We make robot kits and sell them through hobby and school-supply dealers. They ask for a small tracked robot chassis, sold as a kit, on which customers mount their own controller, battery and servo arm.

1. Volume: 1,000 kits a year.
2. Size: at most 260 mm long, 235 mm wide and 130 mm high. Mass: at most 1.4 kg without the customer's equipment.
3. It carries 1 kg on top, and drives up, down and stops on a 20 degree ramp with it.
4. Speed: at least 0.2 m/s on a level floor at 9 V.
5. It straddles an object 30 mm high and 80 mm wide.
6. Every road wheel can rise at least 5 mm on its own, for cables and door strips.
7. A flat deck takes the customer's boards, one standard servo (body 40 x 20 mm, holes 48.5 x 10 mm apart) and 9 g servos (body 23 x 12 mm, holes 28 mm apart). Four forward-facing lamps sit in holders for 8 mm holes.
8. Customers' controllers supply 7.2 to 12 V, limit each motor to 2 A and have two-pin XH sockets at 2.5 mm pitch. They may sit 60 mm above the deck.
9. Use is indoors and on dry paths, with dust and grit but no water.
10. Customers build and repair it with hex keys, small spanners and pliers. We do any other work before packing.
11. Dealers stock the spares, so keep the number of different wearing parts low.
12. Materials, bought parts and our labour: at most 90 euros a kit.

We have a small metal workshop with lathes, a mill, presses, a laser cutter, a press brake and 3D printers. Outside suppliers do moulding, casting, springs, plating, gears and rubber, and we buy from the usual model and drive wholesalers.

**Design reasoning**

**What the ramp asks of the drive**

With 1 kg on board I allow 2.2 kg, or 21.6 N. A 20 degree ramp pulls back with 21.6 x sin 20 = 7.4 N. The hardest steady pull is set by grip: half the weight on one track at a friction of 1 gives 10.8 N.

The load's place matters as much. Nose down on the ramp, a load taken at deck level, 112 mm up, throws its weight line 112 x tan 20 = 41 mm forward. The front road wheels touch 30 mm ahead of the sprocket axis. A load 10 mm behind that axis would land at their contact; one 45 mm behind it lands 35 mm inside. Nose up, the same load lands 12 mm inside the rear wheels' contact. A taller load lands further out, but the chassis's own weight draws the total inward. So the standard servo's opening is centred close by, at 49 mm, with free depth below it between the motors and the tail plate.

**Lifting the motors off the ground**

A plain oval track with the sprocket at wheel height is the simplest layout. But a 37 mm gear motor, even turned with its body above its shaft, would then clear the floor by only 13 mm. I put the sprocket at the top of a triangular run, 68 mm up, with a raised idler in front and three road wheels a side. The motors then clear the floor by 42 mm.

The motors lie tail to tail between frames that are 108 mm apart inside. A 24 mm gearbox and 22.7 mm can take 46.7 mm each, leaving 14.6 mm between the cans and 6.6 mm between the solder tags. The common 31 mm can would need 110 mm for two. The width limit would allow wider frames, but the larger motor isn't needed.

**Torque and speed**

The sprocket has 14 teeth at 9.3 mm pitch, so one turn moves the track 130 mm and the pitch radius is 20.9 mm. The 10.8 N grip limit needs 0.23 N m. The 90:1 motor is rated at 0.3 N m, with 0.9 N m at stall and 2 A. At 110 rpm it gives 0.24 m/s.

The three screws that hold each motor avoid the arms. Three spare holes in each frame take gearboxes whose threads are turned by 30 degrees.

**A track we don't have to tool**

Moulding our own links means a tool and 104,000 pinned links a year. A stock 1/16 model track, 43 mm wide with 52 links, avoids both and serves the cost limit. Its links then set the wheels. The guide horns end 7.1 mm from the track's middle and the tooth windows start at 9.6 mm, so the 2 mm wheel discs run between, at 7.5 to 9.5 mm. The sprocket discs stand further apart, in the windows, with 0.4 mm either side.

**Wheels that rise**

Each road wheel hangs on a flat 3 mm arm in 6061-T6. The front arm leads and the others trail. Extension springs hold the arms on their lower stops. Wheel travel is 11.1 mm in front, 10.5 mm in the middle and 6.1 mm at the rear.

At the front, 8 N of spring on a 10.8 mm lever gives 4.3 N at the wheel, which stands 20 mm from the pivot. The middle gives 2.8 N and the rear 2.7 N, so six wheels carry 19.6 N before an arm moves. Of the 21.6 N loaded weight, nearly 3 N is running gear that the springs don't carry. The loaded chassis therefore just stays level.

The wheel overhangs the arm's middle by 25.5 mm. If the full 21.6 N lands on one wheel, that is 551 N mm. It mostly twists the arm, which is 10 mm wide at the least: 551 / (0.27 x 10 x 3²) = 23 MPa of shear, against about 160 MPa at yield. The boss isn't in this sum: its 3 mm wall also bears a 0.04 mm press fit, whose stress must be worked out.

A 3 mm plate turning directly on a pin would rock: 0.05 mm of play over 3 mm is about 1 degree. A pressed-in stainless hub, 9 mm long, cuts that to 0.3 degrees. It turns in grease on a brass bush. Ball bearings here would cost more for a joint that swings 27 degrees at most.

**Wheels a customer can tighten**

The wheels do turn continuously, in grit, so each has two shielded 4 x 8 x 3 ball bearings. A tube between the inner rings takes the axle screw's clamp, so tightening hard does not load the balls. All eight wheels, idlers included, are the same, which keeps the dealers' drawers small. The arms are flat and fit either side until their hubs are pressed in.

**Plates, and why aluminium**

The folded plates, frames and deck weigh about 235 g in 2 mm 5052. Steel of that thickness adds 450 g and breaks the mass limit. Steel of 1 mm passes, but has under half the bending stiffness (210 x 1³ against 70 x 2³) and needs plating. A moulded tub needs a large tool for 1,000 kits a year.

5052-H32 folds at a 2 mm inside radius, so laser and press brake make every plate without tooling. The frames carry two flanges each for the deck. Two cross plates and the nose plate tie them together.

Wheel discs are the exception: 16,000 a year justify a blanking die, followed by a ream for the bearing. Sprocket discs, at 4,000, stay on the laser. Hubs, spacers and bushes are turned from bar.

**Leads that never cross a joint**

Each motor carries a 100 nF capacitor and two 22 AWG leads ending in a keyed XH plug. The leads are tied to the lower cross plate, with 145 mm free beyond the tie. That reaches a board 70 mm above the deck through its port.

**Building and repairing it**

We press the bearings and arm hubs and solder the leads. The customer fits motors, stop screws and spring anchors to the frames, joins them with the cross and nose plates, then adds lamp brackets and deck. Arms, springs, wheels, idlers and sprockets follow from outside.

The track goes on last and closes with its own pin. The idler's axle slides in a 5 mm slot; it is set so that the track just comes taut with the rear wheel pushed up. Once the track is opened, one axle screw frees a wheel. A motor is slower: its shaft must draw back 21 mm and the two motors' tags are only 6.6 mm apart, so that frame has to come off.

**Check against the brief**

- Size: met, about 235 x 212 x 116 mm over tracks and screw heads, of 260 x 235 x 130.
- Mass: met by estimate, 1.1 to 1.2 kg of 1.4.
- Load and ramp: torque and the load's place are sufficient. The ramp asks for a friction of tan 20 = 0.36; smooth acetal may give less, and then the tracks need rubber pads. Grip of the hard tracks on a smooth ramp, and hard braking, are to be tested. So is standing still: there is no brake, and gearbox drag or the controller must hold 7.4 x 0.0209 / 2 = 0.08 N m a motor; failing that, it needs a brake.
- Speed: 0.24 m/s at the motor's 110 rpm; to be tested with track drag.
- Straddling: met, 42 mm over the middle 80 mm, for 30. Beside the tracks the arm ends hang to 17 mm.
- Wheel rise: met, 6.1 mm for 5 at the worst wheel, with the idler set as described.
- Deck, servos and lamps: met, with openings of 41 x 21 mm and 23.5 x 12.6 mm, holes at the spacings asked and four 8 mm lamp holes.
- Supply and leads: met, with 70 mm of reach for 60. Above 9 V the controller's 2 A limit must hold.
- Dust: shielded wheel bearings; the gearbox has no seal, so its life is to be tested.
- Tools: met for screws and nuts. Pushing in the track's tight last pin with pliers is to be tested.
- Spares: one type each of wheel, track, motor, pivot bush and roller, and two each of springs and sprocket discs. A worn arm hub needs our press, so it comes in its arm, in six types; this is open until the hub can be changed by hand.
- Cost: not costed. Parts and labour must be added up against the 90 euros before release. The stock track, untooled plates, blanked wheel discs and plain arm pivots serve it.

Weak spots that stay open:

- The springs suit the loaded chassis, so an empty one rides stiffly, and only pivot friction damps it. Softer springs for light loads are to be worked out.
- The idler is unsprung. The track has 5.7 mm of slack, and full rear lift uses 5.5 mm. Tooth jumping and skid turns need testing; if teeth jump, the idler needs a spring.
- A track jammed at stall pulls 0.9 / 0.0209 = 43 N and loads the idler with about 78 N. That bends the 20 mm high frame nose at about 170 MPa, against about 190 MPa yield. The peak at the idler's 8 mm spacer comes on top, so the nose must be stiffened there.
- The short-can motor is less widely stocked, and its sizes must be confirmed on the supplier's drawing.

design.py (build123d, millimetres) builds the pieces and their assembly, and ends with product, the parts list, where each made piece names the folder of its shop programs. Its other words: bodies: what moves as one, the first standing still; joins: how the copies of a body hold; joints: a tree, each at 0 in the pose drawn; stops: copies that meet at the end of a range; couples: gears, screws, belts and cables; rolls: how it runs on the floor; springs: their two ends; cables: drawn only; order: each copy with the way it comes from, and how far; show: about six seconds of the product at work; along: threaded on before the wire is fixed; carries: the load of its use; yearly: how many are made in a year; spec: the ratings, loads, sizes and flows of such a product; drives: what moves each axis; tools: tool points with their payload. Part 1 of 2:

FILE: design.py
"""Tracked aluminium chassis: two gear motors, two link tracks, six sprung wheels. The nose points to -x; the left side is -y."""

import functools
import math
from collections import defaultdict

from build123d import *


# ---------------------------------------------------------------- sheet and screws
T = 2  # every plate but the arms
ARM_T = 3
BEND_R = 2
BEND_OUT = BEND_R + T
CORNER = 1.5
M3_HOLE, M4_HOLE = 3.4, 4.3  # ISO 273
HEAD = {3: (5.5, 3, 2.5), 4: (7, 4, 3)}  # ISO 4762: diameter, height, key
NUT = {3: (5.5, 2.4), 4: (7, 3.2)}  # ISO 4032: across flats, height
LOCK_NUT_H = {3: 4, 4: 5}  # ISO 10511
SET_SCREW_L = 5  # ISO 4026 M4
WASHER = {3: (3.2, 7, 0.5), 4: (4.3, 9, 0.8)}  # ISO 7089: bore, outside, thickness
LARGE_WASHER = (4.3, 12, 1)  # ISO 7093 M4

# ---------------------------------------------------------------- across the chassis
FRAME_Y = 56  # outer face of a side frame
INSIDE_Y = FRAME_Y - T
TRACK_Y = 84.5  # middle of a track
WHEEL_GAP, SPROCKET_GAP = 15, 20  # between the discs; the wheels run on the solid lanes between the track's horns and its tooth windows
STANDOFF_AF = 4.7  # slim, so that the corners clear a hub however they stand
SPROCKET_Y = TRACK_Y + SPROCKET_GAP / 2 + T  # outer face of a sprocket
ARM_GAP = 1.5
ARM_Y = FRAME_Y + ARM_GAP + ARM_T  # outer face of an arm

# ---------------------------------------------------------------- track: a stock 1/16 model track, sold as a pinned loop
PITCH, LINKS, LINK_W = 9.3, 52, 43
# The idler is set for 5.7 of slack, of which the rear arm's full lift takes 5.5. The slack hangs on both sides of the sprocket and deepens its wrap.
SAG_R = {"front": 130, "hanging": -60, "floor": None, "short": 80, "long": 64}  # of the runs, forward from the sprocket; negative bellies outward
BARREL_R = 1.8
HINGE_GAP = 0.25
TIGHT_KNUCKLES = [(-19.8, -17), (-13.4, -6.6), (-2.4, 2.4), (6.6, 13.4), (17, 19.8)]
FREE_KNUCKLES = [(-16.8, -13.6), (-6.4, -2.6), (2.6, 6.4), (13.6, 16.8)]
PIN_D, PIN_L = 1.8, 40.6
BAR_X, BAR_H, BAR_W, BAR_TOP_W, BAR_L, BAR_TOP_L = -0.5, 3.3, 2.2, 1.7, 36, 31  # the tread's cross bar, over the tight hinge
CLEAT_H, CLEAT_W, CLEAT_SKEW, CLEAT_Y = 0.3, 1, 0.8, (2.5, 7.5, 12.5)
RIB_W, RIB_H, RIB_Y = 1, 2.2, (3.2, 8.8, 13.2, 16)
TOOTH_WINDOW_W = 2.8
HORN_Y, HORN_H, HORN_FOOT, HORN_TIP = 6.2, 5, (4.6, 1.8), (2.2, 1.1)  # 0.4 of side play in a wheel, as a tooth has in its window
TREAD = BAR_H + CLEAT_H  # pin line above the floor

# ---------------------------------------------------------------- wheels and sprockets
WHEEL_D, BOLT_CIRCLE = 35, 16
SPARE_D, SPARE_CIRCLE = 2.2, 13.6
RIM_R, WAIST_R = 14.5, 14  # a window's outer and inner arc
WINDOW_BLUNT, WINDOW_TIP = (2.4, -27), (1.2, -108)  # end radius, angle from a screw
TEETH, TOOTH_TIP_R, TOOTH_TIP_W, TIP_FILLET = 14, 23, 2.2, 0.8  # the tips reach through the links to the tread
ROOT_R, ROOT_FILLET = 18.9, 1  # a little under pitch, so that links drop in freely from the slack side when the motor brakes
FLANK = 10  # 6.5 degrees to the pull: from a friction of 0.12 the pull can't lift a link, however slack the track is
BACKLASH = 3.6  # degrees from the middle of a gap to where a barrel bears on a flank
PITCH_R = PITCH / 2 / math.sin(math.pi / TEETH)
RUN_R = WHEEL_D / 2 + BARREL_R  # from an axle to the pin line of a straight run
WRAP_R = math.hypot(RUN_R, PITCH / 2)  # pin circle round a smooth wheel
BEARING_BORE, BEARING_D, BEARING_W, INNER_RING_D, SHIELD_D = 4, 8, 3, 5.2, 7  # MR84ZZ
HUB_D, HUB_BORE, SEAT_DEPTH = 10, 6.2, 2  # the bore keeps the loose tube within 0.2 of the axis for the screw's tip
TIGHT_SEAT_D, SLIDING_SEAT_D = 7.99, 8.02  # the inner bearing is pressed to its shoulder (N7) and the outer one floats (F7)
BEARING_SPAN = WHEEL_GAP - 2 * SEAT_DEPTH + 0.1  # the tube keeps the floating ring off its shoulder, so nothing loads the balls endwise
DISC_BORE = 8.1  # slips over the bearing's end, which centres the disc
SLEEVE_D, SLEEVE_BORE = 5.8, 4.1  # all that bears on an inner ring
COLLAR_L = 1.5
SPACER_D, SPACER_NOSE_L = 8, 2
BEARING_Y = TRACK_Y - WHEEL_GAP / 2 + SEAT_DEPTH - BEARING_W  # where a spacer meets its wheel
AXLE_Y = BEARING_Y + 2 * BEARING_W + BEARING_SPAN + COLLAR_L  # under the axle screw's head
EDGE, SLEEVE_EDGE = 0.3, 0.15  # chamfers and lead-ins
BEARING_TUBE, AXLE_COLLAR = [(SLEEVE_D, BEARING_SPAN)], [(SLEEVE_D, COLLAR_L)]  # steps of diameter and length
WHEEL_SPACER = [(SPACER_D, BEARING_Y - ARM_Y - SPACER_NOSE_L), (SLEEVE_D, SPACER_NOSE_L)]
IDLER_SPACER = [(SPACER_D, BEARING_Y - FRAME_Y - SPACER_NOSE_L), (SLEEVE_D, SPACER_NOSE_L)]

# ---------------------------------------------------------------- drive: JGB37-520 gear motor with a 6 mm D shaft
SPROCKET = (0, 68)
# The 90:1 gearbox on the short 520 can. The 37 mm type with the long can (30 to 31) doesn't go tail to tail between the frames.
GEARBOX_D, GEARBOX_L, CAN_D, CAN_L, SHAFT_OFFSET = 37, 24, 33, 22.7, 7
BOSS_D, BOSS_H, MOTOR_CIRCLE, MOTOR_THREAD_L = 12, 6, 31, 3.5  # 37D gearbox face: six M3, with the shaft midway between two
MOTOR_SCREW_AT = (0, 60, 180)  # the threads that lie clear of the arms and of the frame's window
SPARE_MOTOR_HOLE_AT = (30, 150, 270)  # for the make of gearbox that has a thread in line with its shaft
SHAFT_D, SHAFT_L, SHAFT_FLAT, SHAFT_FLAT_L = 6, 21, 5.5, 12
TAG_X, TAG_SIZE = 11, (0.5, 3, 4)
SOLDER_Y = INSIDE_Y - GEARBOX_L - CAN_L - TAG_SIZE[2] + 1  # the leads and the capacitor sit just short of the tags' tips
MOTOR_Z = SPROCKET[1] - SHAFT_OFFSET
DRIVE_HUB_Y = 60.5  # its inner end
DRIVE_HUB_L = SPROCKET_Y - T - DRIVE_HUB_Y  # to the shoulder under the outer disc
DRIVE_HUB_D, DRIVE_COLLAR_D, DRIVE_COLLAR_L, DRIVE_BORE_L, SET_SCREW_Z = 9.5, 15, 8.5, 15, 4.5
SPIGOT_D, SPIGOT_AF, SPIGOT_L, END_THREAD_L = 8.5, 6, 1.7, 9
DISC_PLAY = 0.3
PLUG_SIZE, PLUG_X, PLUG_PITCH = (7.8, 7.3, 4.1), 123.5, 2.5  # JST XHP-2
STOW_X, STOW_Y, STOW_R = (106, 118), 6, 6  # the spare length of a pair of leads lies in an S on the tail cross plate
PLUG_Y = STOW_Y + 4 * STOW_R
LEAD_D = 1.4  # 22 AWG
TIE_W, TIE_T, TIE_HEAD = 2.5, 1, (4.7, 5, 3.6)

# ---------------------------------------------------------------- suspension
IDLER_SLOT_AT, IDLER_SLOT = (-70.5, 48.5), 5  # it sets the track's slack; its rear end keeps the idler off the lifted front wheel
PIVOT = {"front": (-10.5, 39.5), "middle": (10.5, 39.5), "rear": (65, 49.5)}
ARM_L = {"front": 26, "middle": 35, "rear": 42}
ARM_W = {"front": 11, "middle": 10, "rear": 10}
ARM_BOSS_R, EAR_W, EAR_L = 7, 7, 14.5
STOP = {"front": (-24, 45), "middle": (24, 45), "rear": (80, 56.5)}
ANCHOR = {"front": (-48, 50), "middle": (48, 50), "rear": (50, 42)}  # the rear one, on its lobe of the frame
REAR_EAR_L, STOP_SLOT_W, FAN_RIM = 20, 6.3, 2.5
REAR_SWING = (0, 10)  # like the others it rests on its lower stop, so the track's pull can't fold it
PIVOT_D, PIVOT_L, ARM_HUB_D = 6, 9, 9.9  # a steel hub, greased on its brass bush, carries the overhung wheel's moment
ARM_BORE, ARM_PRESS, ARM_EDGE = 8, 0.04, 0.2  # the hub is pressed into the reamed arm, up to its shoulder
JOURNAL_D, JOURNAL_L, BUSH_D = 5.95, PIVOT_L + 0.2, 10
PIVOT_BUSH = [(BUSH_D, ARM_GAP), (JOURNAL_D, JOURNAL_L)]
ARM_HUB = [(ARM_HUB_D, PIVOT_L - ARM_T), (ARM_BORE + ARM_PRESS, ARM_T)]
ROLLER_D, ROLLER_BORE, ROLLER_PLAY = 14, 10, 0.1  # loose on the rear hub, it carries the slack top run above the washer and the screw's head
RETURN_ROLLER = [(ROLLER_D, PIVOT_L - ARM_T - ROLLER_PLAY)]
ROLLER_WRAP_R = ROLLER_D / 2 + BARREL_R + 0.7  # pin circle of the link that lies across it
POST_Y = ARM_Y + 5  # under the head of a screw that a spring hooks on; the hook lies between that head and a nut
SPRING_D = 5
SPRING = {"Road spring": (0.7, 21, 26.6), "Rear spring": (0.8, 16, 30.2)}  # wire, coils, free length over the long hooks
ARM_SPRING = {"front": "Road spring", "middle": "Road spring", "rear": "Rear spring"}  # at the wheel, over its lift: 4.4 to 9.7, 2.8 to 5.5 and 2.7 to 4.2 N
HOOK_Y = POST_Y - 0.5

# ---------------------------------------------------------------- side frame (x, z)
DECK_Z = 110  # underside
FOLD_Z = DECK_Z - BEND_OUT
FRAME_FLANGES, FRAME_FLANGE_L = [(-27, 15), (56, 83)], 8
RELIEF_W = 2  # beside the flanges
FRAME_OUTLINE = [
    (-27, FOLD_Z), (-22.5, 97), (-60, 63.5), (-65, 67), (-78, 67), (-78, 47.5), (-74, 43), (-53, 43.5), (-44, 45), (-40, 48.5),
    (-31, 48.5), (-28.5, 42), (-15, 33.5), (-7, 33.5), (-3, 39.5), (3, 39.5), (7, 33.5), (15, 33.5), (28.5, 42), (31, 47),
    (43.5, 47), (46.5, 38), (53.5, 38), (57.5, 45), (65, 43), (72, 45), (86.5, 45), (86.5, 60), (82, 63), (54.5, 70.5), (56, 78), (75, 89.5), (87, 91), (99, 85.5),
    (126, 85.5), (143, 90.5), (143, 99.5), (129, 109)]
TAIL_TOP_Z, NOTCH_TOP_Z = 109, 108
FRAME_WINDOWS = [
    [(34.5, 101.5), (2, 101.5), (-10, 96), (-29.5, 75), (-11, 75), (34.5, 99)],
    [(53.5, 102), (45.5, 92.5), (70.5, 94.5), (76.5, 102)],
    [(83.5, 102), (79, 96), (103, 99.5), (103, 102)]]
FRAME_HOLES = [((-18.5, 100.5), 3.2), ((47, 82), 10), ((118.5, 100.5), 4), ((133.5, 96.5), 8.5)]

# ---------------------------------------------------------------- deck (x, y); the outlines are the +y half
DECK_OUTLINE = [(-51.5, 41), (-29, 54.5), (15, 54.5), (15, 46.5), (56.5, 46.5), (56.5, 54.5), (126, 54.5), (126, 10), (119.5, 10)]
DECK_SCREW_X, DECK_SCREW_Y = (-21.5, 7, 70.5), 49
TONGUE_SCREW = (-29.5, 7.5)
DECK_NOTCH = (8.5, 5.5)  # in the nose: depth, width
DECK_WINDOW = [(-22.5, 20.5), (30.5, 20.5), (30.5, 35.5), (24.5, 39.5), (-9, 39.5), (-22.5, 32)]
DECK_HOLES = {3.2: [(-46, 7.5), (-14.5, 13.5), (-3.5, 13.5), (13.5, 13.5), (86.5, 9.5), (102, 9.5), (114.5, 5)],
              8.5: [(-42, 20.5), (-42, 35)], 20.5: [(95.5, 27)]}
DECK_SLOTS = [((-26, TONGUE_SCREW[1]), 17, 3.4, 0), ((101.5, 47), 26.5, 4.5, 0), ((121, 30), 33, 4.5, 90)]  # middle, length, width, angle
DECK_PORT = ((95, 0), 19, 10)
PAYLOAD_X = 45  # over the standard servo's place, near the middle of the wheelbase
SERVO_X, SERVO_OPENING, SERVO_HOLES = 49, (41, 21), (48.5, 10)  # standard servo
MICRO_SERVOS, MICRO_OPENING, MICRO_HOLES, MICRO_HOLE_D = [(2.8, 0), (53.7, 30.5), (53.7, -30.5)], (23.5, 12.6), 28, 2.4  # 9 g servo

# ---------------------------------------------------------------- nose plate (across, up its slope); the outlines are one half
NOSE_AT, NOSE_SLOPE = (-47, 75.5), 42  # its face, between the large holes
WEB_HALF = INSIDE_Y - BEND_OUT  # of every plate that is folded between the frames
NOSE_FLANGE, NOSE_FLANGE_L = (-20, 33), 9
NOSE_FOOT = [(27, -25), (27, -28), (42, -28)]
NOSE_WINDOW = [(6, -6), (6, -11), (11.5, -11), (22, 7), (43, 17), (43, 27.5), (20, 27.5), (5.5, 18), (4, 14)]
NOSE_HOLES = [((41, 0), 13.5), ((25, -10.5), 8.5), ((13.3, -16.7), 6.5), ((5.3, -19), 3.2)]
NOSE_SCREWS, NOSE_SCREW_DEPTH = (-14, -3), 8.5
TONGUE_W, TONGUE_L, TONGUE_ROOT = 28, 18.5, 38  # folded forward under the deck
NECK_W, NECK_L = 18, 4.5  # the tongue is narrow at its bend, which leaves room for nuts under the deck's holes
TONGUE_FOLD = (FOLD_Z - NOSE_AT[1] - BEND_R * math.cos(math.radians(NOSE_SLOPE))) / math.sin(math.radians(NOSE_SLOPE))

# ---------------------------------------------------------------- cross plates and lamp brackets
CROSS_FLANGE_L = 8.5
LOWER_X, LOWER_Z, LOWER_NOTCH = (25, 58), 53, (3, 34)
LOWER_HOLE_X, LOWER_HOLE_Y, LOWER_WINDOW = 42, (8.3, 16.5), (33, 14, 16)  # window: y, length, width
LOWER_SCREWS = [(32, 61), (51, 61)]
TIE_Y = sum(LOWER_HOLE_Y) / 2
TAIL_X, TAIL_Z, TAIL_NOTCH = (98.5, 127.5), 82.5, (2, 32)
TAIL_WINDOW, TAIL_SLOT, TAIL_HOLES = ((111, 31), 16, 26), ((117.5, 0), 7, 25), [(123.7, 21), (123.7, 31)]
TAIL_SCREWS = [(107.5, 90), (116, 90)]
BRACKET_X, BRACKET_Z, BRACKET_H, BRACKET_END_Y, BRACKET_LEG_L = -82.5, 60, 13.5, 19, 15
LAMP_D, LAMP_Y = 8, (27, 41.5)
BRACKET_SCREWS = [(-74, BRACKET_Z), (-67.3, BRACKET_Z)]

SIDES = {"left": -1, "right": 1}
ON_TOP = (Align.CENTER, Align.CENTER, Align.MIN)
BELOW = (Align.CENTER, Align.CENTER, Align.MAX)


# ================================================================ layout: the chassis stands level on all six sprung wheels
def polar(radius, angle, centre=(0, 0)):
    return centre[0] + radius * math.cos(math.radians(angle)), centre[1] + radius * math.sin(math.radians(angle))


def bearing_to(a, b):
    return math.degrees(math.atan2(b[1] - a[1], b[0] - a[0]))


def meeting(a, from_a, b, from_b):
    """The point at those distances from a and b, to the right of a-b."""
    span = math.dist(a, b)
    return polar(from_a, bearing_to(a, b) - math.degrees(math.acos((from_a**2 + span**2 - from_b**2) / (2 * from_a * span))), a)


def both_sides(points):
    return [(x, s * y) for x, y in points for s in (1, -1)]


def swing_to_stop(arm, width):
    """The angle at the pivot between the stop screw and a limb of that width which touches its head."""
    return math.degrees(math.asin((width + HEAD[3][0]) / 2 / math.dist(PIVOT[arm], STOP[arm])))


REACH = {"front": -1, "middle": 1, "rear": 1}  # the front arm leads, the others trail
AXLE_Z = {"front": TREAD + RUN_R, "middle": TREAD + RUN_R, "rear": TREAD + WRAP_R}
AXLE = {a: (x + REACH[a] * math.sqrt(ARM_L[a] ** 2 - (z - AXLE_Z[a]) ** 2), AXLE_Z[a]) for a, (x, z) in PIVOT.items()}
POST = {a: polar(EAR_L, bearing_to(PIVOT[a], STOP[a]) + REACH[a] * swing_to_stop(a, EAR_W), PIVOT[a]) for a in ("front", "middle")}
POST_SPAN = math.dist(POST["front"], ANCHOR["front"])  # the same on every arm
POST["rear"] = meeting(ANCHOR["rear"], POST_SPAN, PIVOT["rear"], REAR_EAR_L)
SPRING_L = {name: POST_SPAN + 3 + 2 * wire for name, (wire, _, _) in SPRING.items()}  # fitted, over the hooks on their M3 posts
SWING = {a: (0, REACH[a] * (bearing_to(PIVOT[a], STOP[a]) - bearing_to(PIVOT[a], AXLE[a])) % 360 - swing_to_stop(a, ARM_W[a])) for a in ("front", "middle")}
SWING["rear"] = REAR_SWING
MOTOR_SCREWS, SPARE_MOTOR_HOLES = ([polar(MOTOR_CIRCLE / 2, a, (SPROCKET[0], MOTOR_Z)) for a in angles] for angles in (MOTOR_SCREW_AT, SPARE_MOTOR_HOLE_AT))
NOSE_SIDE_SCREWS = [polar(NOSE_SCREW_DEPTH, NOSE_SLOPE - 90, polar(v, NOSE_SLOPE, NOSE_AT)) for v in NOSE_SCREWS]
TURNED = {"sprocket": -4.5, "idler": -6, "front": 0, "middle": 40, "rear": 0}


def free_run(p, p_r, q, q_r, sag_r):
    """The track from wheel p to wheel q: the angles at which it leaves the one and meets the other, and its arc (centre, radius, start, sweep)."""
    if sag_r is None:
        return 270, 270, []
    if sag_r > 0:
        centre = meeting(p, sag_r + p_r, q, sag_r + q_r)
        leaves, meets = bearing_to(p, centre), bearing_to(q, centre)
        return leaves, meets, [(centre, sag_r, leaves + 180, -((leaves - meets) % 360))]
    centre = meeting(q, -sag_r - q_r, p, -sag_r - p_r)
    leaves, meets = bearing_to(centre, p), bearing_to(centre, q)
    return leaves, meets, [(centre, -sag_r, leaves, (meets - leaves) % 360)]


def pin_line(idler):
    """Points along the line of a track's pins, from the top of the sprocket forward and once round."""
    landing = polar(PITCH / 2, 180, AXLE["front"])  # the link under the front wheel lies flat
    wheels = [(SPROCKET, PITCH_R), (idler, WRAP_R), (landing, RUN_R), (AXLE["rear"], WRAP_R), (PIVOT["rear"], ROLLER_WRAP_R), (SPROCKET, PITCH_R)]
    arcs, first = [], TURNED["sprocket"] + 3.5 * 360 / TEETH + BACKLASH
    angle = first
    for wheel, following, sag_r in zip(wheels, wheels[1:], SAG_R.values()):
        leaves, meets, run = free_run(*wheel, *following, sag_r)
        arcs += [(*wheel, angle, (leaves - angle) % 360), *run]
        angle = meets
    arcs.append((*wheels[0], angle, (first - angle) % 360 + 20))
    return [polar(r, start + sweep * k / 200, c) for c, r, start, sweep in arcs for k in range(201)]


def step_along(line):
    """Pins one pitch apart."""
    pins = [line[0]]
    for a, b in zip(line, line[1:]):
        while math.dist(pins[-1], b) >= PITCH and len(pins) <= LINKS:
            way, off = (Vector(b) - Vector(a)).normalized(), Vector(a) - Vector(pins[-1])
            run = -off.dot(way) + math.sqrt(off.dot(way) ** 2 - off.dot(off) + PITCH**2)
            pins.append((a[0] + run * way.X, a[1] + run * way.Y))
    return pins


def tensioned():
    """Where the idler stands in its slot when the track closes, and the track's pins."""
    (x, z), step = IDLER_SLOT_AT, IDLER_SLOT / 4
    for _ in range(16):
        pins = step_along(pin_line((x, z)))
        short = len(pins) > LINKS and pins[-1][0] > pins[0][0]
        x, step = x + (step if short else -step), step / 2
    return (x, z), pins[:LINKS]


IDLER, TRACK_PINS = tensioned()


# ================================================================ plates
def rounded_outline(points, radius=CORNER, sharp=()):
    """A polygon with its corners rounded, but for those where a bend starts."""
    with BuildSketch() as outline:
        with BuildLine():
            Polyline(*points, close=True)
        make_face()
        fillet([v for v in outline.vertices() if all(math.dist((v.X, v.Y), p) > 0.01 for p in sharp)], radius)
    face = outline.sketch.face()
    return face if face.normal_at().Z > 0 else -face


def flange(start, end, angle, length, holes=(), head=None):
    """A bend and its leg on a plate's edge, with the plate to the left of start-end; a positive angle folds up.
    Holes: (from the edge's middle toward start, from the end of the bend). Head: the width and length of a wider end."""
    start, end = Vector(start), Vector(end)
    back, width, middle = (start - end).normalized(), (end - start).length, (start + end) / 2
    axis = Axis(middle + Vector(0, 0, T + BEND_R if angle > 0 else -BEND_R), back * math.copysign(1, angle))
    edge = Plane(middle, back, (0, 0, 1))
    with BuildPart() as folded:
        with BuildSketch(Plane(middle + Vector(0, 0, T / 2), back, edge.y_dir)):
            Rectangle(width, T)
        revolve(axis=axis, revolution_arc=abs(angle))
        leg = Plane(Vertex(middle).rotate(axis, abs(angle)).center(), back, Vector(0, 0, 1).rotate(Axis((0, 0, 0), axis.direction), abs(angle)))
        with BuildSketch(leg) as outline:
            Rectangle(width, length, align=(Align.CENTER, Align.MIN))
            if head:
                with Locations((0, length)):
                    Rectangle(*head, align=(Align.CENTER, Align.MAX))
                fillet(outline.vertices().group_by(Axis.Y)[1], CORNER)
            fillet(outline.vertices().group_by(Axis.Y)[-1], 2 * CORNER)
            with Locations(*holes):
                Circle(M3_HOLE / 2, mode=Mode.SUBTRACT)
        extrude(amount=T)
    return folded.part


def make_deck():
    nose_x = DECK_OUTLINE[0][0]
    outline = rounded_outline(DECK_OUTLINE + [(x, -y) for x, y in reversed(DECK_OUTLINE)], 2)
    windows = [rounded_outline([(x, s * y) for x, y in DECK_WINDOW], 4) for s in (1, -1)]
    with BuildPart() as deck:
        with BuildSketch():
            add(outline)
            add(windows, mode=Mode.SUBTRACT)
            with Locations((nose_x, 0)):
                SlotOverall(2 * DECK_NOTCH[0], DECK_NOTCH[1], mode=Mode.SUBTRACT)
            for middle, length, width, angle in DECK_SLOTS:
                with Locations(*both_sides([middle])):
                    SlotOverall(length, width, rotation=angle, mode=Mode.SUBTRACT)
            with Locations(DECK_PORT[0]):
                RectangleRounded(*DECK_PORT[1:], 1, mode=Mode.SUBTRACT)
            with Locations((SERVO_X, 0)):
                RectangleRounded(*SERVO_OPENING, 0.5, mode=Mode.SUBTRACT)
                with GridLocations(*SERVO_HOLES, 2, 2), Locations((0, 0)):
                    Circle(M3_HOLE / 2, mode=Mode.SUBTRACT)
            with Locations((SERVO_X + SERVO_HOLES[0] / 2, 0)):
                Circle(M3_HOLE / 2, mode=Mode.SUBTRACT)
            with Locations(*MICRO_SERVOS):
                RectangleRounded(*MICRO_OPENING, 0.5, mode=Mode.SUBTRACT)
                SlotCenterToCenter(MICRO_HOLES, MICRO_HOLE_D, mode=Mode.SUBTRACT)
        extrude(amount=T)
        for d, points in DECK_HOLES.items():
            with Locations(*both_sides(points)):
                Hole(d / 2)
        with Locations(*both_sides((x, DECK_SCREW_Y) for x in DECK_SCREW_X)):
            Hole(M3_HOLE / 2)
    return deck.part


@functools.cache
def make_right_frame():
    (_, front_end), (rear, rear_end) = FRAME_FLANGES
    foot = FOLD_Z - T / 2
    top = [(rear_end + RELIEF_W, TAIL_TOP_Z), (rear_end + RELIEF_W, foot), (rear_end, foot), (rear_end, FOLD_Z), (rear, FOLD_Z),
           (rear, foot), (rear - RELIEF_W, foot), (rear - RELIEF_W, NOTCH_TOP_Z), (front_end + RELIEF_W, NOTCH_TOP_Z),
           (front_end + RELIEF_W, foot), (front_end, foot), (front_end, FOLD_Z)]
    outline = rounded_outline(FRAME_OUTLINE + top, 3, sharp=[FRAME_OUTLINE[0], *top])
    windows = [rounded_outline(w, 1) for w in FRAME_WINDOWS]
    flanges = [flange((b, FOLD_Z), (a, FOLD_Z), 90, FRAME_FLANGE_L, [(x - (a + b) / 2, FRAME_Y - BEND_OUT - DECK_SCREW_Y) for x in DECK_SCREW_X if a < x < b])
               for a, b in FRAME_FLANGES]
    with BuildPart() as frame:
        with BuildSketch() as web:
            add(outline)
            fillet([v for v in web.vertices() if abs(v.Y - foot) < 0.01], 0.4 * RELIEF_W)
            add(windows, mode=Mode.SUBTRACT)
            with Locations(IDLER_SLOT_AT):
                SlotCenterToCenter(IDLER_SLOT, M4_HOLE, mode=Mode.SUBTRACT)
        extrude(amount=T)
        for point, d in [*FRAME_HOLES, (SPROCKET, BOSS_D + 0.3)]:
            with Locations(point):
                Hole(d / 2)
        with Locations(*PIVOT.values()):
            Hole(M4_HOLE / 2)
        with Locations(*MOTOR_SCREWS, *SPARE_MOTOR_HOLES, *STOP.values(), *ANCHOR.values(), *NOSE_SIDE_SCREWS, *LOWER_SCREWS, *TAIL_SCREWS, *BRACKET_SCREWS):
            Hole(M3_HOLE / 2)
        add(flanges)
    return frame.part


def make_left_frame():
    right = make_right_frame()
    with BuildPart() as frame:
        add(right)
        mirror(about=Plane.XY.offset(T / 2), mode=Mode.REPLACE)
    return frame.part


def make_nose_plate():
    """Its face is the top; x runs across and y up the slope."""
    low, high = NOSE_FLANGE
    folds = [(WEB_HALF, low), (WEB_HALF, high), (NECK_W / 2, TONGUE_FOLD)]
    half = [*NOSE_FOOT, *folds[:2], (NECK_W / 2, TONGUE_ROOT), folds[2]]
    mirrored = lambda points: points + [(-u, v) for u, v in reversed(points)]
    outline = rounded_outline(mirrored(half), 1, sharp=mirrored(folds))
    window = rounded_outline(mirrored(NOSE_WINDOW), 1)
    sides = [flange((s * WEB_HALF, a), (s * WEB_HALF, b), -90, NOSE_FLANGE_L, [(s * ((low + high) / 2 - v), NOSE_SCREW_DEPTH - BEND_OUT) for v in NOSE_SCREWS])
             for s, a, b in ((1, low, high), (-1, high, low))]
    fold_x = polar(BEND_R, NOSE_SLOPE + 90, polar(TONGUE_FOLD, NOSE_SLOPE, NOSE_AT))[0]
    tongue = flange((NECK_W / 2, TONGUE_FOLD), (-NECK_W / 2, TONGUE_FOLD), 180 - NOSE_SLOPE, TONGUE_L,
                    [(s * TONGUE_SCREW[1], fold_x - TONGUE_SCREW[0]) for s in (1, -1)], (TONGUE_W, TONGUE_L - NECK_L))
    with BuildPart() as nose:
        with BuildSketch():
            add(outline)
            add(window, mode=Mode.SUBTRACT)
        extrude(amount=T)
        for (u, v), d in NOSE_HOLES:
            with Locations((u, v), (-u, v)):
                Hole(d / 2)
        add([*sides, tongue])
    return nose.part


def channel(span, notch, z, screws):
    """The blank of a cross plate: a web with a notch in its rear edge, and a flange turned up at each frame."""
    (front, rear), (depth, width) = span, notch
    ends = [(rear, WEB_HALF), (front, WEB_HALF), (front, -WEB_HALF), (rear, -WEB_HALF)]
    outline = rounded_outline([*ends, (rear, -width / 2), (rear - depth, -width / 2), (rear - depth, width / 2), (rear, width / 2)], 0.9, sharp=ends)
    flanges = [flange(a, b, 90, CROSS_FLANGE_L, [(s * (x - (front + rear) / 2), h - z - BEND_OUT) for x, h in screws])
               for s, a, b in ((1, *ends[:2]), (-1, *ends[2:]))]
    with BuildPart() as plate:
        extrude(outline, amount=T)
        add(flanges)
    return plate.part


def make_lower_cross_plate():
    blank = channel(LOWER_X, LOWER_NOTCH, LOWER_Z, LOWER_SCREWS)
    with BuildPart() as plate:
        add(blank)
        with BuildSketch():
            with Locations(*both_sides([(LOWER_HOLE_X, LOWER_WINDOW[0])])):
                RectangleRounded(*LOWER_WINDOW[1:], 4)
            with Locations(*both_sides((LOWER_HOLE_X, y) for y in LOWER_HOLE_Y)):
                Circle(M4_HOLE / 2)
        extrude(amount=T, mode=Mode.SUBTRACT)
    return plate.part


def make_tail_cross_plate():
    blank = channel(TAIL_X, TAIL_NOTCH, TAIL_Z, TAIL_SCREWS)
    with BuildPart() as plate:
        add(blank)
        with BuildSketch():
            with Locations(*both_sides([TAIL_WINDOW[0]])):
                RectangleRounded(*TAIL_WINDOW[1:], 2)
            with Locations(TAIL_SLOT[0]):
                RectangleRounded(*TAIL_SLOT[1:], 1)
            with Locations(*both_sides(TAIL_HOLES)):
                Circle(M3_HOLE / 2)
        extrude(amount=T, mode=Mode.SUBTRACT)
    return plate.part


def make_lamp_bracket():
    """Its front is the underside; x runs from the middle of the chassis outward."""
    leg = flange((WEB_HALF, -BRACKET_H / 2), (WEB_HALF, BRACKET_H / 2), 90, BRACKET_LEG_L, [(0, x - BRACKET_X - BEND_OUT) for x, _ in BRACKET_SCREWS])
    with BuildPart() as bracket:
        with BuildSketch() as face:
            with Locations((WEB_HALF, 0)):
                Rectangle(WEB_HALF - BRACKET_END_Y, BRACKET_H, align=(Align.MAX, Align.CENTER))
            fillet(face.vertices().group_by(Axis.X)[0], 2 * CORNER)
        extrude(amount=T)
        with Locations(*[(y, 0) for y in LAMP_Y]):
            Hole(LAMP_D / 2)
        add(leg)
    return bracket.part


# ================================================================ suspension
def from_pivot(arm, point):
    return point[0] - PIVOT[arm][0], point[1] - PIVOT[arm][1]


def mouths(part, d):
    """The two rims of the hole of that diameter on the z axis."""
    return [e for e in part.edges().filter_by(GeomType.CIRCLE) if abs(e.radius - d / 2) < 1e-6 and math.hypot(e.arc_center.X, e.arc_center.Y) < 1e-6]


def swing_arm(arm):
    """A flat bell crank about its pivot: one limb carries the axle, the other the spring's post."""
    axle, post = from_pivot(arm, AXLE[arm]), from_pivot(arm, POST[arm])
    with BuildPart() as crank:
        with BuildSketch():
            Circle(ARM_BOSS_R)
            for end, width in ((axle, ARM_W[arm]), (post, EAR_W)):
                SlotCenterPoint((end[0] / 2, end[1] / 2), end, width)
        extrude(amount=ARM_T)
        Hole(ARM_BORE / 2)
        chamfer(mouths(crank, ARM_BORE), ARM_EDGE)
        with Locations(axle):
            Hole(M4_HOLE / 2)
        with Locations(post):
            Hole(3 / 2)  # M3
    return crank.part


def make_front_arm():
    return swing_arm("front")


def make_middle_arm():
    return swing_arm("middle")


def make_rear_arm():
    """The crank carries a fan, whose curved slot runs on the stop screw's head."""
    radius, angle = math.dist(PIVOT["rear"], STOP["rear"]), bearing_to(PIVOT["rear"], STOP["rear"])
    play, fan_r = math.degrees((STOP_SLOT_W - HEAD[3][0]) / 2 / radius), STOP_SLOT_W / 2 + FAN_RIM
    upper, lower = polar(radius, angle - REAR_SWING[0] - play), polar(radius, angle - REAR_SWING[1] + play)
    along = bearing_to(PIVOT["rear"], AXLE["rear"])
    square = bearing_to((0, 0), upper) + math.degrees(math.acos((ARM_BOSS_R - fan_r) / radius))
    crank, slot = swing_arm("rear"), Edge.make_three_point_arc(upper, polar(radius, angle - sum(REAR_SWING) / 2), lower)
    with BuildPart() as arm:
        with BuildSketch():
            SlotArc(slot, 2 * fan_r)
            Polygon(polar(ARM_BOSS_R, along), polar(ARM_L["rear"] / 2, along), polar(fan_r, 0, lower), lower, upper, polar(fan_r, square, upper), polar(ARM_BOSS_R, square), align=None)
            Circle(ARM_BORE / 2 + 2 * ARM_EDGE, mode=Mode.SUBTRACT)
        extrude(amount=ARM_T)
        add(crank)
        with BuildSketch():
            SlotArc(slot, STOP_SLOT_W)
        extrude(amount=ARM_T, mode=Mode.SUBTRACT)
    return arm.part


def stepped_sleeve(steps, bore=SLEEVE_BORE, edge=SLEEVE_EDGE):
    """A turned sleeve of (diameter, length) steps along z, with a lead-in inside and outside each end."""
    with BuildPart() as sleeve:
        z = 0
        for d, length in steps:
            with Locations((0, 0, z)):
                Cylinder(d / 2, length, align=ON_TOP)
            z += length
        Hole(bore / 2)
        rims = sleeve.edges().filter_by(GeomType.CIRCLE).group_by(Axis.Z)
        chamfer(rims[0] + rims[-1], edge)
    return sleeve.part


def make_pivot_bush():
    return stepped_sleeve(PIVOT_BUSH)


def make_arm_hub():
    return stepped_sleeve(ARM_HUB, PIVOT_D, EDGE)


def make_return_roller():
    return stepped_sleeve(RETURN_ROLLER, ROLLER_BORE, EDGE)


def coil(name):
    with BuildPart() as spring:
        Cylinder(SPRING_D / 2, SPRING_L[name], align=ON_TOP)
        Hole(SPRING_D / 2 - SPRING[name][0])
    return spring.part


def make_road_spring():
    return coil("Road spring")


def make_rear_spring():
    return coil("Rear spring")


# ================================================================ wheels
def wheel_window():
    """A curved drop, blunt beside one screw and pointed at the next."""
    (blunt_r, blunt_at), (tip_r, tip_at) = WINDOW_BLUNT, WINDOW_TIP
    blunt, tip = polar(RIM_R - blunt_r, blunt_at), polar(RIM_R - tip_r, tip_at)
    waist = meeting(blunt, WAIST_R + blunt_r, tip, WAIST_R + tip_r)
    a, b = (polar(WAIST_R, bearing_to(waist, end), waist) for end in (blunt, tip))
    with BuildSketch() as window:
        with BuildLine():
            ThreePointArc(polar(RIM_R, tip_at), polar(RIM_R, (blunt_at + tip_at) / 2), polar(RIM_R, blunt_at))
            ThreePointArc(polar(RIM_R, blunt_at), polar(blunt_r, blunt_at + 90, blunt), a)
            RadiusArc(a, b, WAIST_R)
            ThreePointArc(b, polar(tip_r, tip_at - 90, tip), polar(RIM_R, tip_at))
        make_face()
    return window.sketch


def spoked(outline):
    """A disc of that outline with the windows and screw holes that wheels and sprockets share."""
    window = wheel_window()
    with BuildPart() as disc:
        with BuildSketch():
            add(outline)
            with PolarLocations(0, 3):
                add(window, mode=Mode.SUBTRACT)
        extrude(amount=T)
        with PolarLocations(BOLT_CIRCLE / 2, 3):
            Hole(M3_HOLE / 2)
    return disc.part


def make_wheel_disc():
    with BuildSketch() as rim:
        Circle(WHEEL_D / 2)
    blank = spoked(rim.sketch)
    with BuildPart() as disc:
        add(blank)
        Hole(DISC_BORE / 2)
        chamfer(mouths(disc, DISC_BORE), EDGE)
        with PolarLocations(SPARE_CIRCLE / 2, 3, 60):
            Hole(SPARE_D / 2)
    return disc.part


@functools.cache
def toothed_disc():
    """A tooth stands on +x; the links' barrels lie on the root circle and bear on straight flanks."""
    depth = TOOTH_TIP_R - ROOT_R + T  # the flanks start inside the root circle
    tip, foot = TOOTH_TIP_W / 2, TOOTH_TIP_W / 2 + depth * math.tan(math.radians(FLANK))
    with BuildSketch() as teeth:
        Circle(ROOT_R)
        with PolarLocations(TOOTH_TIP_R, TEETH):
            Polygon((-depth, -foot), (0, -tip), (0, tip), (-depth, foot), align=None)
        fillet([v for v in teeth.vertices() if math.hypot(v.X, v.Y) < PITCH_R], ROOT_FILLET)
        fillet([v for v in teeth.vertices() if math.hypot(v.X, v.Y) > TOOTH_TIP_R], TIP_FILLET)
    return spoked(teeth.sketch)


def make_inner_sprocket_disc():
    blank = toothed_disc()
    with BuildPart() as disc:
        add(blank)
        Hole((DRIVE_HUB_D + DISC_PLAY) / 2)
    return disc.part


def make_outer_sprocket_disc():
    blank = toothed_disc()
    with BuildPart() as disc:
        add(blank)
        with PolarLocations(SPARE_CIRCLE / 2, 3, 60):
            Hole(SPARE_D / 2)
        with BuildSketch():
            Circle((SPIGOT_D + DISC_PLAY) / 2)
            Rectangle(SPIGOT_AF + DISC_PLAY, 2 * SPIGOT_D, mode=Mode.INTERSECT)
        extrude(amount=T, mode=Mode.SUBTRACT)
    return disc.part


def make_sprocket_hub():
    """The motor's end is z = 0 and the set screw stands on +y."""
    end = DRIVE_HUB_L + SPIGOT_L
    with BuildPart() as hub:
        Cylinder(DRIVE_COLLAR_D / 2, DRIVE_COLLAR_L, align=ON_TOP)
        Cylinder(DRIVE_HUB_D / 2, DRIVE_HUB_L, align=ON_TOP)
        Cylinder(SPIGOT_D / 2, end, align=ON_TOP)
        rims = hub.edges().filter_by(GeomType.CIRCLE).group_by(Axis.Z)
        chamfer(rims[0] + rims[-1], EDGE)
        with Locations(*[(s * (SPIGOT_AF + SPIGOT_D) / 2, 0, DRIVE_HUB_L) for s in (1, -1)]):
            Box(SPIGOT_D, SPIGOT_D, SPIGOT_L, align=ON_TOP, mode=Mode.SUBTRACT)
        Hole(3.3 / 2)  # M4 core
        with Locations((0, 0, end)):
            Cylinder(4 / 2, END_THREAD_L, align=BELOW, mode=Mode.SUBTRACT)
        Cylinder(SHAFT_D / 2, DRIVE_BORE_L, align=ON_TOP, mode=Mode.SUBTRACT)
        Cone(SHAFT_D / 2 + EDGE, SHAFT_D / 2, EDGE, align=ON_TOP, mode=Mode.SUBTRACT)
        with Locations((0, 0, DRIVE_BORE_L)):
            Cone(SHAFT_D / 2, 0, SHAFT_D / 2 / math.tan(math.radians(59)), align=ON_TOP, mode=Mode.SUBTRACT)  # the drill's point
        with Locations(Plane((0, 0, SET_SCREW_Z), z_dir=(0, 1, 0))):
            Cylinder(4 / 2, DRIVE_COLLAR_D, align=ON_TOP, mode=Mode.SUBTRACT)  # M4
    return hub.part


def make_wheel_hub():
    """The tight seat is at z = 0."""
    with BuildPart() as hub:
        Cylinder(HUB_D / 2, WHEEL_GAP, align=ON_TOP)
        chamfer(hub.edges().filter_by(GeomType.CIRCLE), EDGE)
        Hole(HUB_BORE / 2)
        for end, seat_d in ((Plane.XY, TIGHT_SEAT_D), (Plane((0, 0, WHEEL_GAP), z_dir=(0, 0, -1)), SLIDING_SEAT_D)):
            with Locations(end):
                Cylinder(seat_d / 2, SEAT_DEPTH, align=ON_TOP, mode=Mode.SUBTRACT)
                Cone(seat_d / 2 + EDGE, seat_d / 2, EDGE, align=ON_TOP, mode=Mode.SUBTRACT)
    return hub.part


def make_bearing_tube():
    return stepped_sleeve(BEARING_TUBE)


def make_axle_collar():
    return stepped_sleeve(AXLE_COLLAR)


def make_wheel_spacer():
    return stepped_sleeve(WHEEL_SPACER)


def make_idler_spacer():
    return stepped_sleeve(IDLER_SPACER)


# ================================================================ track
def track_link():
    """The tight hinge lies on the y axis, the free one a pitch on; the wheels run on +z."""
    front, rear = BARREL_R + HINGE_GAP, PITCH - BARREL_R - HINGE_GAP
    with BuildPart() as link:
        with Locations((PITCH / 2, 0)):
            Box(rear - front, LINK_W, BARREL_R, align=ON_TOP)
        for knuckles, pin_x, web_x in ((TIGHT_KNUCKLES, 0, front), (FREE_KNUCKLES, PITCH, rear)):
            for y0, y1 in knuckles:
                with BuildSketch(Plane.XZ.offset(-y1)):
                    with Locations((pin_x, 0)):
                        Circle(BARREL_R)
                    with Locations(((pin_x + web_x) / 2, 0)):
                        Rectangle(abs(web_x - pin_x), 2 * BARREL_R)
                extrude(amount=y1 - y0)
        # the tread: a cross bar with slanted cleats, and ribs that run back to a low sill
        for z, width, length in ((-BARREL_R / 2, BAR_W, BAR_L), (-BAR_H, BAR_TOP_W, BAR_TOP_L)):
            with BuildSketch(Plane.XY.offset(z)), Locations((BAR_X, 0)):
                Rectangle(width, length, align=(Align.MIN, Align.CENTER))
        loft(ruled=True)
        with BuildSketch(Plane.XY.offset(-BAR_H)):
            for s in (1, -1):
                for y in CLEAT_Y:
                    corners = [(0, y - CLEAT_W), (BAR_TOP_W, y - CLEAT_W + CLEAT_SKEW), (BAR_TOP_W, y + CLEAT_SKEW), (0, y)]
                    Polygon(*[(BAR_X + x, s * y) for x, y in corners[::s]], align=None)
        extrude(amount=-CLEAT_H)
        for _, y in both_sides((0, y) for y in RIB_Y):
            with BuildSketch(Plane.XZ.offset(y)):
                Polygon((BAR_X + BAR_TOP_W, 0), (BAR_X + BAR_TOP_W, -RIB_H), (PITCH / 2, -RIB_H), (rear, -BARREL_R), (rear, 0), align=None)
            extrude(amount=RIB_W / 2, both=True)
        for y0, y1 in FREE_KNUCKLES:  # room for the neighbour's knuckles
            with Locations((0, (y0 + y1) / 2)):
                Cylinder(front, y1 - y0 + HINGE_GAP, rotation=(90, 0, 0), mode=Mode.SUBTRACT)
        with Locations((rear, 0)):
            Box(RIB_W, 2 * RIB_Y[-1], BARREL_R, align=(Align.MAX, Align.CENTER, Align.MAX))
        # guide horns, which run between the discs
        for s in (1, -1):
            for z, size in ((BARREL_R, HORN_FOOT), (BARREL_R + HORN_H, HORN_TIP)):
                with BuildSketch(Plane.XY.offset(z)), Locations((PITCH / 2, s * HORN_Y)):
                    Rectangle(*size)
            loft(ruled=True)
        # a window for each row of teeth, which bear on the barrel
        for s in (1, -1):
            with BuildSketch(Plane.XZ.offset(s * (SPROCKET_GAP + T) / 2)):
                Polygon((BARREL_R, -BAR_H), (PITCH, -BAR_H), (PITCH, BARREL_R), (0, BARREL_R), (0, 0), (BARREL_R, 0), align=None)
                Circle(BARREL_R, mode=Mode.SUBTRACT)
            extrude(amount=TOOTH_WINDOW_W / 2, both=True, mode=Mode.SUBTRACT)
        Cylinder(PIN_D / 2, PIN_L, rotation=(90, 0, 0))  # the hinge pin
    return link.part


def make_track():
    link = track_link()
    with BuildPart() as track:
        with Locations(*[Pos(a[0], 0, a[1]) * Rot(0, -bearing_to(a, b), 0) for a, b in zip(TRACK_PINS, TRACK_PINS[1:] + TRACK_PINS[:1])]):
            add(link)
    return track.part


# ================================================================ bought parts
def make_socket_screw(d, length):
    head_d, head_h, key = HEAD[d]
    with BuildPart() as screw:
        Cylinder(head_d / 2, head_h, align=ON_TOP)
        Cylinder(d / 2, length, align=BELOW)
        rims = screw.edges().filter_by(GeomType.CIRCLE).group_by(Axis.Z)
        chamfer(rims[0] + rims[-1], d / 10)
        with BuildSketch(Plane.XY.offset(head_h)):
            RegularPolygon(key / 2, 6, major_radius=False)
        extrude(amount=-0.55 * head_h, mode=Mode.SUBTRACT)
    return screw.part


def make_set_screw():
    with BuildPart() as screw:
        Cylinder(4 / 2, SET_SCREW_L, align=BELOW)
        chamfer(screw.edges().group_by(Axis.Z)[0], 0.5)
        with BuildSketch():
            RegularPolygon(1, 6, major_radius=False)
        extrude(amount=-1.5, mode=Mode.SUBTRACT)
    return screw.part


def make_nut(d, locking=False):
    flats, height = NUT[d]
    with BuildPart() as nut:
        with BuildSketch():
            RegularPolygon(flats / 2, 6, major_radius=False)
        extrude(amount=height)
        if locking:
            with Locations((0, 0, height)):
                Cone(0.47 * flats, 0.4 * flats, LOCK_NUT_H[d] - height, align=ON_TOP)
        Hole(d / 2)
    return nut.part


def make_ring(bore, outside, height):
    with BuildPart() as ring:
        Cylinder(outside / 2, height, align=ON_TOP)
        Hole(bore / 2)
    return ring.part


def make_bearing_outer_ring():
    with BuildPart() as ring:
        Cylinder(BEARING_D / 2, BEARING_W, align=ON_TOP)
        Hole(INNER_RING_D / 2 + 0.05)
        with Locations((0, 0, 0), (0, 0, BEARING_W)):
            Cylinder(SHIELD_D / 2, 0.5, mode=Mode.SUBTRACT)  # the shields stand back
    return ring.part

def make_standoff(length):
    with BuildPart() as standoff:
        with BuildSketch():
            RegularPolygon(STANDOFF_AF / 2, 6, major_radius=False, rotation=30)
        extrude(amount=length)
        Hole(3 / 2)
    return standoff.part


def make_gearbox():
    """The face is z = 0, the shaft's axis is z, and the body's middle lies toward -y."""
    with BuildPart() as gearbox:
        with Locations((0, -SHAFT_OFFSET)):
            Cylinder(GEARBOX_D / 2, GEARBOX_L, align=BELOW)
            chamfer(gearbox.edges().filter_by(GeomType.CIRCLE), 0.5)
            with PolarLocations(MOTOR_CIRCLE / 2, 6):
                Cylinder(3 / 2, MOTOR_THREAD_L + 0.5, align=BELOW, mode=Mode.SUBTRACT)
        Cylinder(BOSS_D / 2, BOSS_H, align=ON_TOP)
        Cylinder(SHAFT_D / 2 + 0.03, 2 * BOSS_H, mode=Mode.SUBTRACT)
    return gearbox.part


def make_motor():
    """It hangs from z = 0, with two solder tags on its tail."""
    with BuildPart() as motor:
        Cylinder(CAN_D / 2, CAN_L, align=BELOW)
        fillet(motor.edges().filter_by(GeomType.CIRCLE).group_by(Axis.Z)[0], 1.5)
        with Locations((0, 0, -CAN_L)):
            Cylinder(4, 1.5, align=BELOW)  # rear bush
            with Locations((TAG_X, 0), (-TAG_X, 0)):
                Box(*TAG_SIZE, align=BELOW)
    return motor.part


def make_gearbox_shaft():
    with BuildPart() as shaft:
        with Locations((0, 0, SHAFT_L)):
            Cylinder(SHAFT_D / 2, SHAFT_L + BOSS_H - 0.1, align=BELOW)
        chamfer(shaft.edges().group_by(Axis.Z)[-1], 0.5)
        with Locations((0, SHAFT_FLAT - SHAFT_D / 2, SHAFT_L)):
            Box(SHAFT_D, SHAFT_D, SHAFT_FLAT_L, align=(Align.CENTER, Align.MIN, Align.MAX), mode=Mode.SUBTRACT)
    return shaft.part


def make_capacitor():
    """A ceramic disc whose two leads span the motor's tags."""
    with BuildPart() as capacitor:
        Cylinder(2.5, 2)
        fillet(capacitor.edges().filter_by(GeomType.CIRCLE), 0.8)
        Cylinder(0.3, 2 * TAG_X - TAG_SIZE[0], rotation=(0, 90, 0))
    return capacitor.part


def make_plug():
    """The leads enter from -x; two ribs on top key it."""
    length, width, height = PLUG_SIZE
    with BuildPart() as plug:
        Box(length, width, height, align=ON_TOP)
        with Locations(*both_sides([(1, width / 2 - 1.2)])), Locations((0, 0, height)):
            Box(length - 2, 0.8, 0.8, align=ON_TOP)
        with Locations(*both_sides([(length / 2, PLUG_PITCH / 2)])), Locations((0, 0, height / 2)):
            Box(6, 1, 1, mode=Mode.SUBTRACT)
    return plug.part


def make_cable_tie():
    """Drawn tight round a pair of leads and the lower cross plate, through two of its holes; the plate's underside is z = 0"""
    span, height = LOWER_HOLE_Y[1] - LOWER_HOLE_Y[0] - math.sqrt(M4_HOLE**2 - TIE_W**2), T + LEAD_D
    with BuildPart() as tie:
        with BuildSketch(Plane.YZ), Locations((0, height / 2)):
            RectangleRounded(span + 2 * TIE_T, height + 2 * TIE_T, TIE_T)
            Rectangle(span, height, mode=Mode.SUBTRACT)
        extrude(amount=TIE_W / 2, both=True)
        with Locations((0, 0, height + TIE_T / 2)):
            Box(*TIE_HEAD, align=ON_TOP)
    return tie.part


# ================================================================ assembly
PLACES, BODIES = defaultdict(list), defaultdict(list, frame=[])
JOINS, JOINTS, STOPS, COUPLES, SPRINGS, CABLES, DRIVES, DISCS = [], [], [], [], [], [], [], {}
UP = [0, 0, 1]


def place(piece, where, body="frame"):
    """Notes a copy of the piece and gives its name."""
    PLACES[piece].append(where)
    BODIES[body].append(name := f"{piece}-{len(PLACES[piece])}")
    return name


def outward(s, point, y, turn=0):
    """On side s at (x, z) and y from the middle, with the piece's z pointing out."""
    return Pos(point[0], s * y, point[1]) * Rot(-90 * s, 0, 0) * Rot(0, 0, -s * turn)


def inward(s, point, y, turn=0):
    return outward(s, point, y, turn) * Rot(180, 0, 0)


def upright(s, point, outer_y, thickness=T):
    """A plate drawn in x and z, with its outer face at outer_y."""
    return Pos(point[0], s * (outer_y - thickness / 2) + thickness / 2, point[1]) * Rot(90, 0, 0)


def put(copies, way, travel=25):
    return {"put": [copies] if isinstance(copies, str) else copies, "from": way, "travel": travel}


def bolt(s, points, grip=2 * T, screw="Frame screw", seat=FRAME_Y, nut="Lock nut M3"):
    """Screws from outside a frame, with their nuts inside."""
    screws = [place(screw, outward(s, p, seat)) for p in points]
    nuts = [place(nut, inward(s, p, FRAME_Y - grip)) for p in points]
    return [put(screws, [0, s, 0], 12), put(nuts, [0, -s, 0], 6)]


def lock(s, point, y, body="frame"):
    """The washer and lock nut of an axle or pivot, on the inner face at y; 1 N m, which the sleeves bear."""
    back = [0, -s, 0]
    return [put(place("Washer M4", inward(s, point, y), body), back, 13), put(place("Lock nut M4", inward(s, point, y - WASHER[4][2]), body), back, 13)]


def hinge(name, on, point, y, **more):
    JOINTS.append({"name": name, "type": "hinge", "on": on, "moves": name, "at": [point[0], y, point[1]], "axis": [0, 1, 0], **more})


def cage(s, centre, turn, body, inner, outer, standoff, gap):
    """Two discs on three standoffs: the steps that build the inner half, and those that close it."""
    out, back, inner_y, outer_y = [0, s, 0], [0, -s, 0], TRACK_Y - gap / 2, TRACK_Y + gap / 2 + T
    posts = [(polar(BOLT_CIRCLE / 2, turn + 120 * k, centre), turn + 120 * k) for k in range(3)]
    DISCS[body] = [place(piece, outward(s, centre, y - T, turn), body) for piece, y in ((inner, inner_y), (outer, outer_y))]
    first = [{"put": DISCS[body][:1]},
             put([place(standoff, outward(s, p, inner_y, a), body) for p, a in posts], out),
             put([place("Disc screw", inward(s, p, inner_y - T), body) for p, _ in posts], back, 12)]
    last = [put(DISCS[body][1], out),
            put([place("Disc screw", outward(s, p, outer_y), body) for p, _ in posts], out, 12)]
    return first, last


def fit_wheel(s, name, centre, turn, carrier, spacer, screw, face_y, thickness):
    """A wheel on two ball bearings; its axle screw clamps their inner rings to the carrier."""
    out, back = [0, s, 0], [0, -s, 0]
    hub = place("Wheel hub", outward(s, centre, TRACK_Y - WHEEL_GAP / 2), name)
    bearings = [[place("Bearing outer ring", at, name), place("Bearing inner ring", at, carrier)]
                for at in (outward(s, centre, BEARING_Y), outward(s, centre, BEARING_Y + BEARING_W + BEARING_SPAN))]
    tube = place("Bearing tube", outward(s, centre, BEARING_Y + BEARING_W), carrier)
    JOINS.append([bearings[0][0], hub, "press"])
    hinge(name, carrier, centre, s * TRACK_Y)
    first, last = cage(s, centre, turn, name, "Wheel disc", "Wheel disc", "Wheel standoff", WHEEL_GAP)
    core = {"group": f"{name} hub", "steps": [{"put": [hub]}, put(bearings[0], back), put(tube, out), put(bearings[1], out)]}
    axle = [put(place("Axle collar", outward(s, centre, AXLE_Y - COLLAR_L), carrier), out),
            put(place(screw, outward(s, centre, AXLE_Y), carrier), out, 55),
            put(place(spacer, outward(s, centre, face_y), carrier), back, 30)]
    return [core, {"group": name, "steps": [*first, put(f"@{name} hub", out), *last, *axle]}, put(f"@{name}", out, 55),
            *lock(s, centre, face_y - thickness, carrier)]


def fit_roller(side, s):
    """It turns on the rear arm's hub, between the arm and the pivot's washer."""
    name = f"{side} roller"
    DISCS[name] = [place("Return roller", outward(s, PIVOT["rear"], ARM_Y + ROLLER_PLAY), name)]
    hinge(name, f"{side} rear arm", PIVOT["rear"], s * (ARM_Y + (PIVOT_L - ARM_T) / 2))
    return put(DISCS[name], [0, s, 0])


def fit_arm(side, s, arm, stop):
    """An arm with its hub on a greased bush, and its spring and wheel."""
    out, name, pivot = [0, s, 0], f"{side} {arm} arm", PIVOT[arm]
    crank = place(f"{arm.capitalize()} arm", upright(s, pivot, ARM_Y, ARM_T), name)
    hub, washer_y = place("Arm hub", inward(s, pivot, FRAME_Y + ARM_GAP + PIVOT_L), name), FRAME_Y + ARM_GAP + JOURNAL_L
    JOINS.append([hub, crank, "press"])
    steps = [{"group": name, "steps": [{"put": [crank]}, put(hub, out)]}, put(place("Pivot bush", outward(s, pivot, FRAME_Y)), out), put(f"@{name}", out),
             *([fit_roller(side, s)] if arm == "rear" else []),
             put(place("Pivot washer", outward(s, pivot, washer_y)), out),
             put(place("Pivot screw", outward(s, pivot, washer_y + LARGE_WASHER[2])), out, 30),
             *lock(s, pivot, INSIDE_Y),
             put(place("Nut", outward(s, POST[arm], ARM_Y), name), out),
             put(place("Post screw", outward(s, POST[arm], POST_Y), name), out, 12)]
    hinge(name, "frame", pivot, s * (washer_y - JOURNAL_L / 2), axis=[0, -REACH[arm], 0], range=[round(a, 1) for a in SWING[arm]])
    STOPS.extend({"joint": name, "at": at, "between": [crank, stop]} for at in JOINTS[-1]["range"])
    pull, hook = bearing_to(ANCHOR[arm], POST[arm]), (SPRING_L[ARM_SPRING[arm]] - POST_SPAN) / 2
    ends = [[x, s * HOOK_Y, z] for x, z in (polar(-hook, pull, ANCHOR[arm]), polar(hook, pull, POST[arm]))]
    spring = place(ARM_SPRING[arm], Pos(ends[0]) * Rot(0, 90 - pull, 0))
    SPRINGS.append({"copy": spring, "from": ["frame", ends[0]], "to": [name, ends[1]]})
    return [*steps, put(spring, out)], fit_wheel(s, f"{side} {arm} wheel", AXLE[arm], TURNED[arm], name, "Wheel spacer", "Axle screw", ARM_Y, ARM_T)


def stowed(s, aside):
    """A lead's way over the tail cross plate to its plug, that far outboard of its pair's middle."""
    (front, rear), z = STOW_X, TAIL_Z + T + LEAD_D / 2
    way = [(TAIL_X[0], 0, 0), (rear, 0, 0), (rear + STOW_R, 1, 90), (rear, 2, 180), (front, 2, 180), (front - STOW_R, 3, 90), (front, 4, 0)]
    points = [(polar(aside, heading + 90, (x, STOW_Y + lane * STOW_R)), polar(1, heading)) for x, lane, heading in way]
    entry = ["frame", [PLUG_X - PLUG_SIZE[0] / 2, s * (PLUG_Y + aside), TAIL_Z + T + PLUG_SIZE[2] / 2], [1, 0, 0]]
    return [["frame", [x, s * y, z], [u, s * v, 0]] for (x, y), (u, v) in points] + [entry]


def fit_motor(side, s):
    """The motor, with its capacitor and two leads, which a tie holds to the lower cross plate."""
    name, face = f"{side} sprocket", outward(s, SPROCKET, INSIDE_Y, 90 * (1 + s))
    gearbox, motor = place("Gearbox", face), place("Motor", face * Pos(0, -SHAFT_OFFSET, -GEARBOX_L))
    shaft = place("Gearbox shaft", outward(s, SPROCKET, INSIDE_Y, TURNED["sprocket"]), name)
    hinge(name, "frame", SPROCKET, s * TRACK_Y)
    DRIVES.append({"joint": name, "by": [gearbox, shaft], "rated": 0.3, "peak": 0.9, "speed": 660})
    capacitor = place("Capacitor", outward(s, (SPROCKET[0], MOTOR_Z), SOLDER_Y))
    JOINS.append([capacitor, motor, "solder"])
    # The leads leave their tags sideways, clear of the other motor: the red one straight aft, the black one under the capacitor.
    aft, y, low = [1, 0, 0], s * SOLDER_Y, LOWER_Z + T + LEAD_D / 2
    red = [["frame", [TAG_X + TAG_SIZE[0] / 2, y, MOTOR_Z], aft]]
    black = [["frame", [-TAG_X, y, MOTOR_Z - TAG_SIZE[1] / 2], [1, 0, -1]], *[["frame", [x, y, low], aft] for x in (SPROCKET[0], CAN_D / 2)]]
    for colour, start, aside in (("red", red, PLUG_PITCH / 2), ("black", black, -PLUG_PITCH / 2)):
        CABLES.append({"d": LEAD_D, "finish": f"{colour} plastic",
                       "through": [*start, ["frame", [LOWER_HOLE_X, s * (TIE_Y + aside), low], aft], *stowed(s, aside)]})
    return [put([gearbox, motor, shaft], [0, -s, 0]), put([place("Motor screw", outward(s, p, FRAME_Y)) for p in MOTOR_SCREWS], [0, s, 0], 10),
            put(capacitor, [0, -s, 0], 10)]


def fit_sprocket(side, s):
    out, name, turn = [0, s, 0], f"{side} sprocket", TURNED["sprocket"]
    first, last = cage(s, SPROCKET, turn, name, "Inner sprocket disc", "Outer sprocket disc", "Sprocket standoff", SPROCKET_GAP)
    at = outward(s, SPROCKET, DRIVE_HUB_Y, turn)
    grub = at * Pos(0, SHAFT_FLAT - SHAFT_D / 2 + SET_SCREW_L, SET_SCREW_Z) * Rot(-90, 0, 0)
    steps = [*first, *last, put(place("Sprocket hub", at, name), [0, -s, 0]),
             put(place("Washer M4", outward(s, SPROCKET, SPROCKET_Y), name), out),
             put(place("Hub screw", outward(s, SPROCKET, SPROCKET_Y + WASHER[4][2]), name), out, 12)]
    return [{"group": name, "steps": steps}, put(f"@{name}", out, 30), put(place("Set screw", grub, name), list(Plane(grub).z_dir), 8)]


def fit_track(side, s):
    """The track is laid round the wheels and pinned shut; the sprocket turns every wheel through it."""
    track = place("Track", Pos(0, s * TRACK_Y, 0))
    for wheel, driver, disc, on in (("idler", "sprocket", 0, 0), ("rear wheel", "sprocket", 1, 1), ("middle wheel", "rear wheel", 0, 0), ("front wheel", "idler", 1, 1),
                                    ("roller", "rear wheel", 0, 0)):
        COUPLES.append({"follows": f"{side} {wheel}", "drive": f"{side} {driver}", "belt": track,
                        "between": [DISCS[f"{side} {wheel}"][disc], DISCS[f"{side} {driver}"][on]]})
    return {"put": [track], "in_place": "wound"}
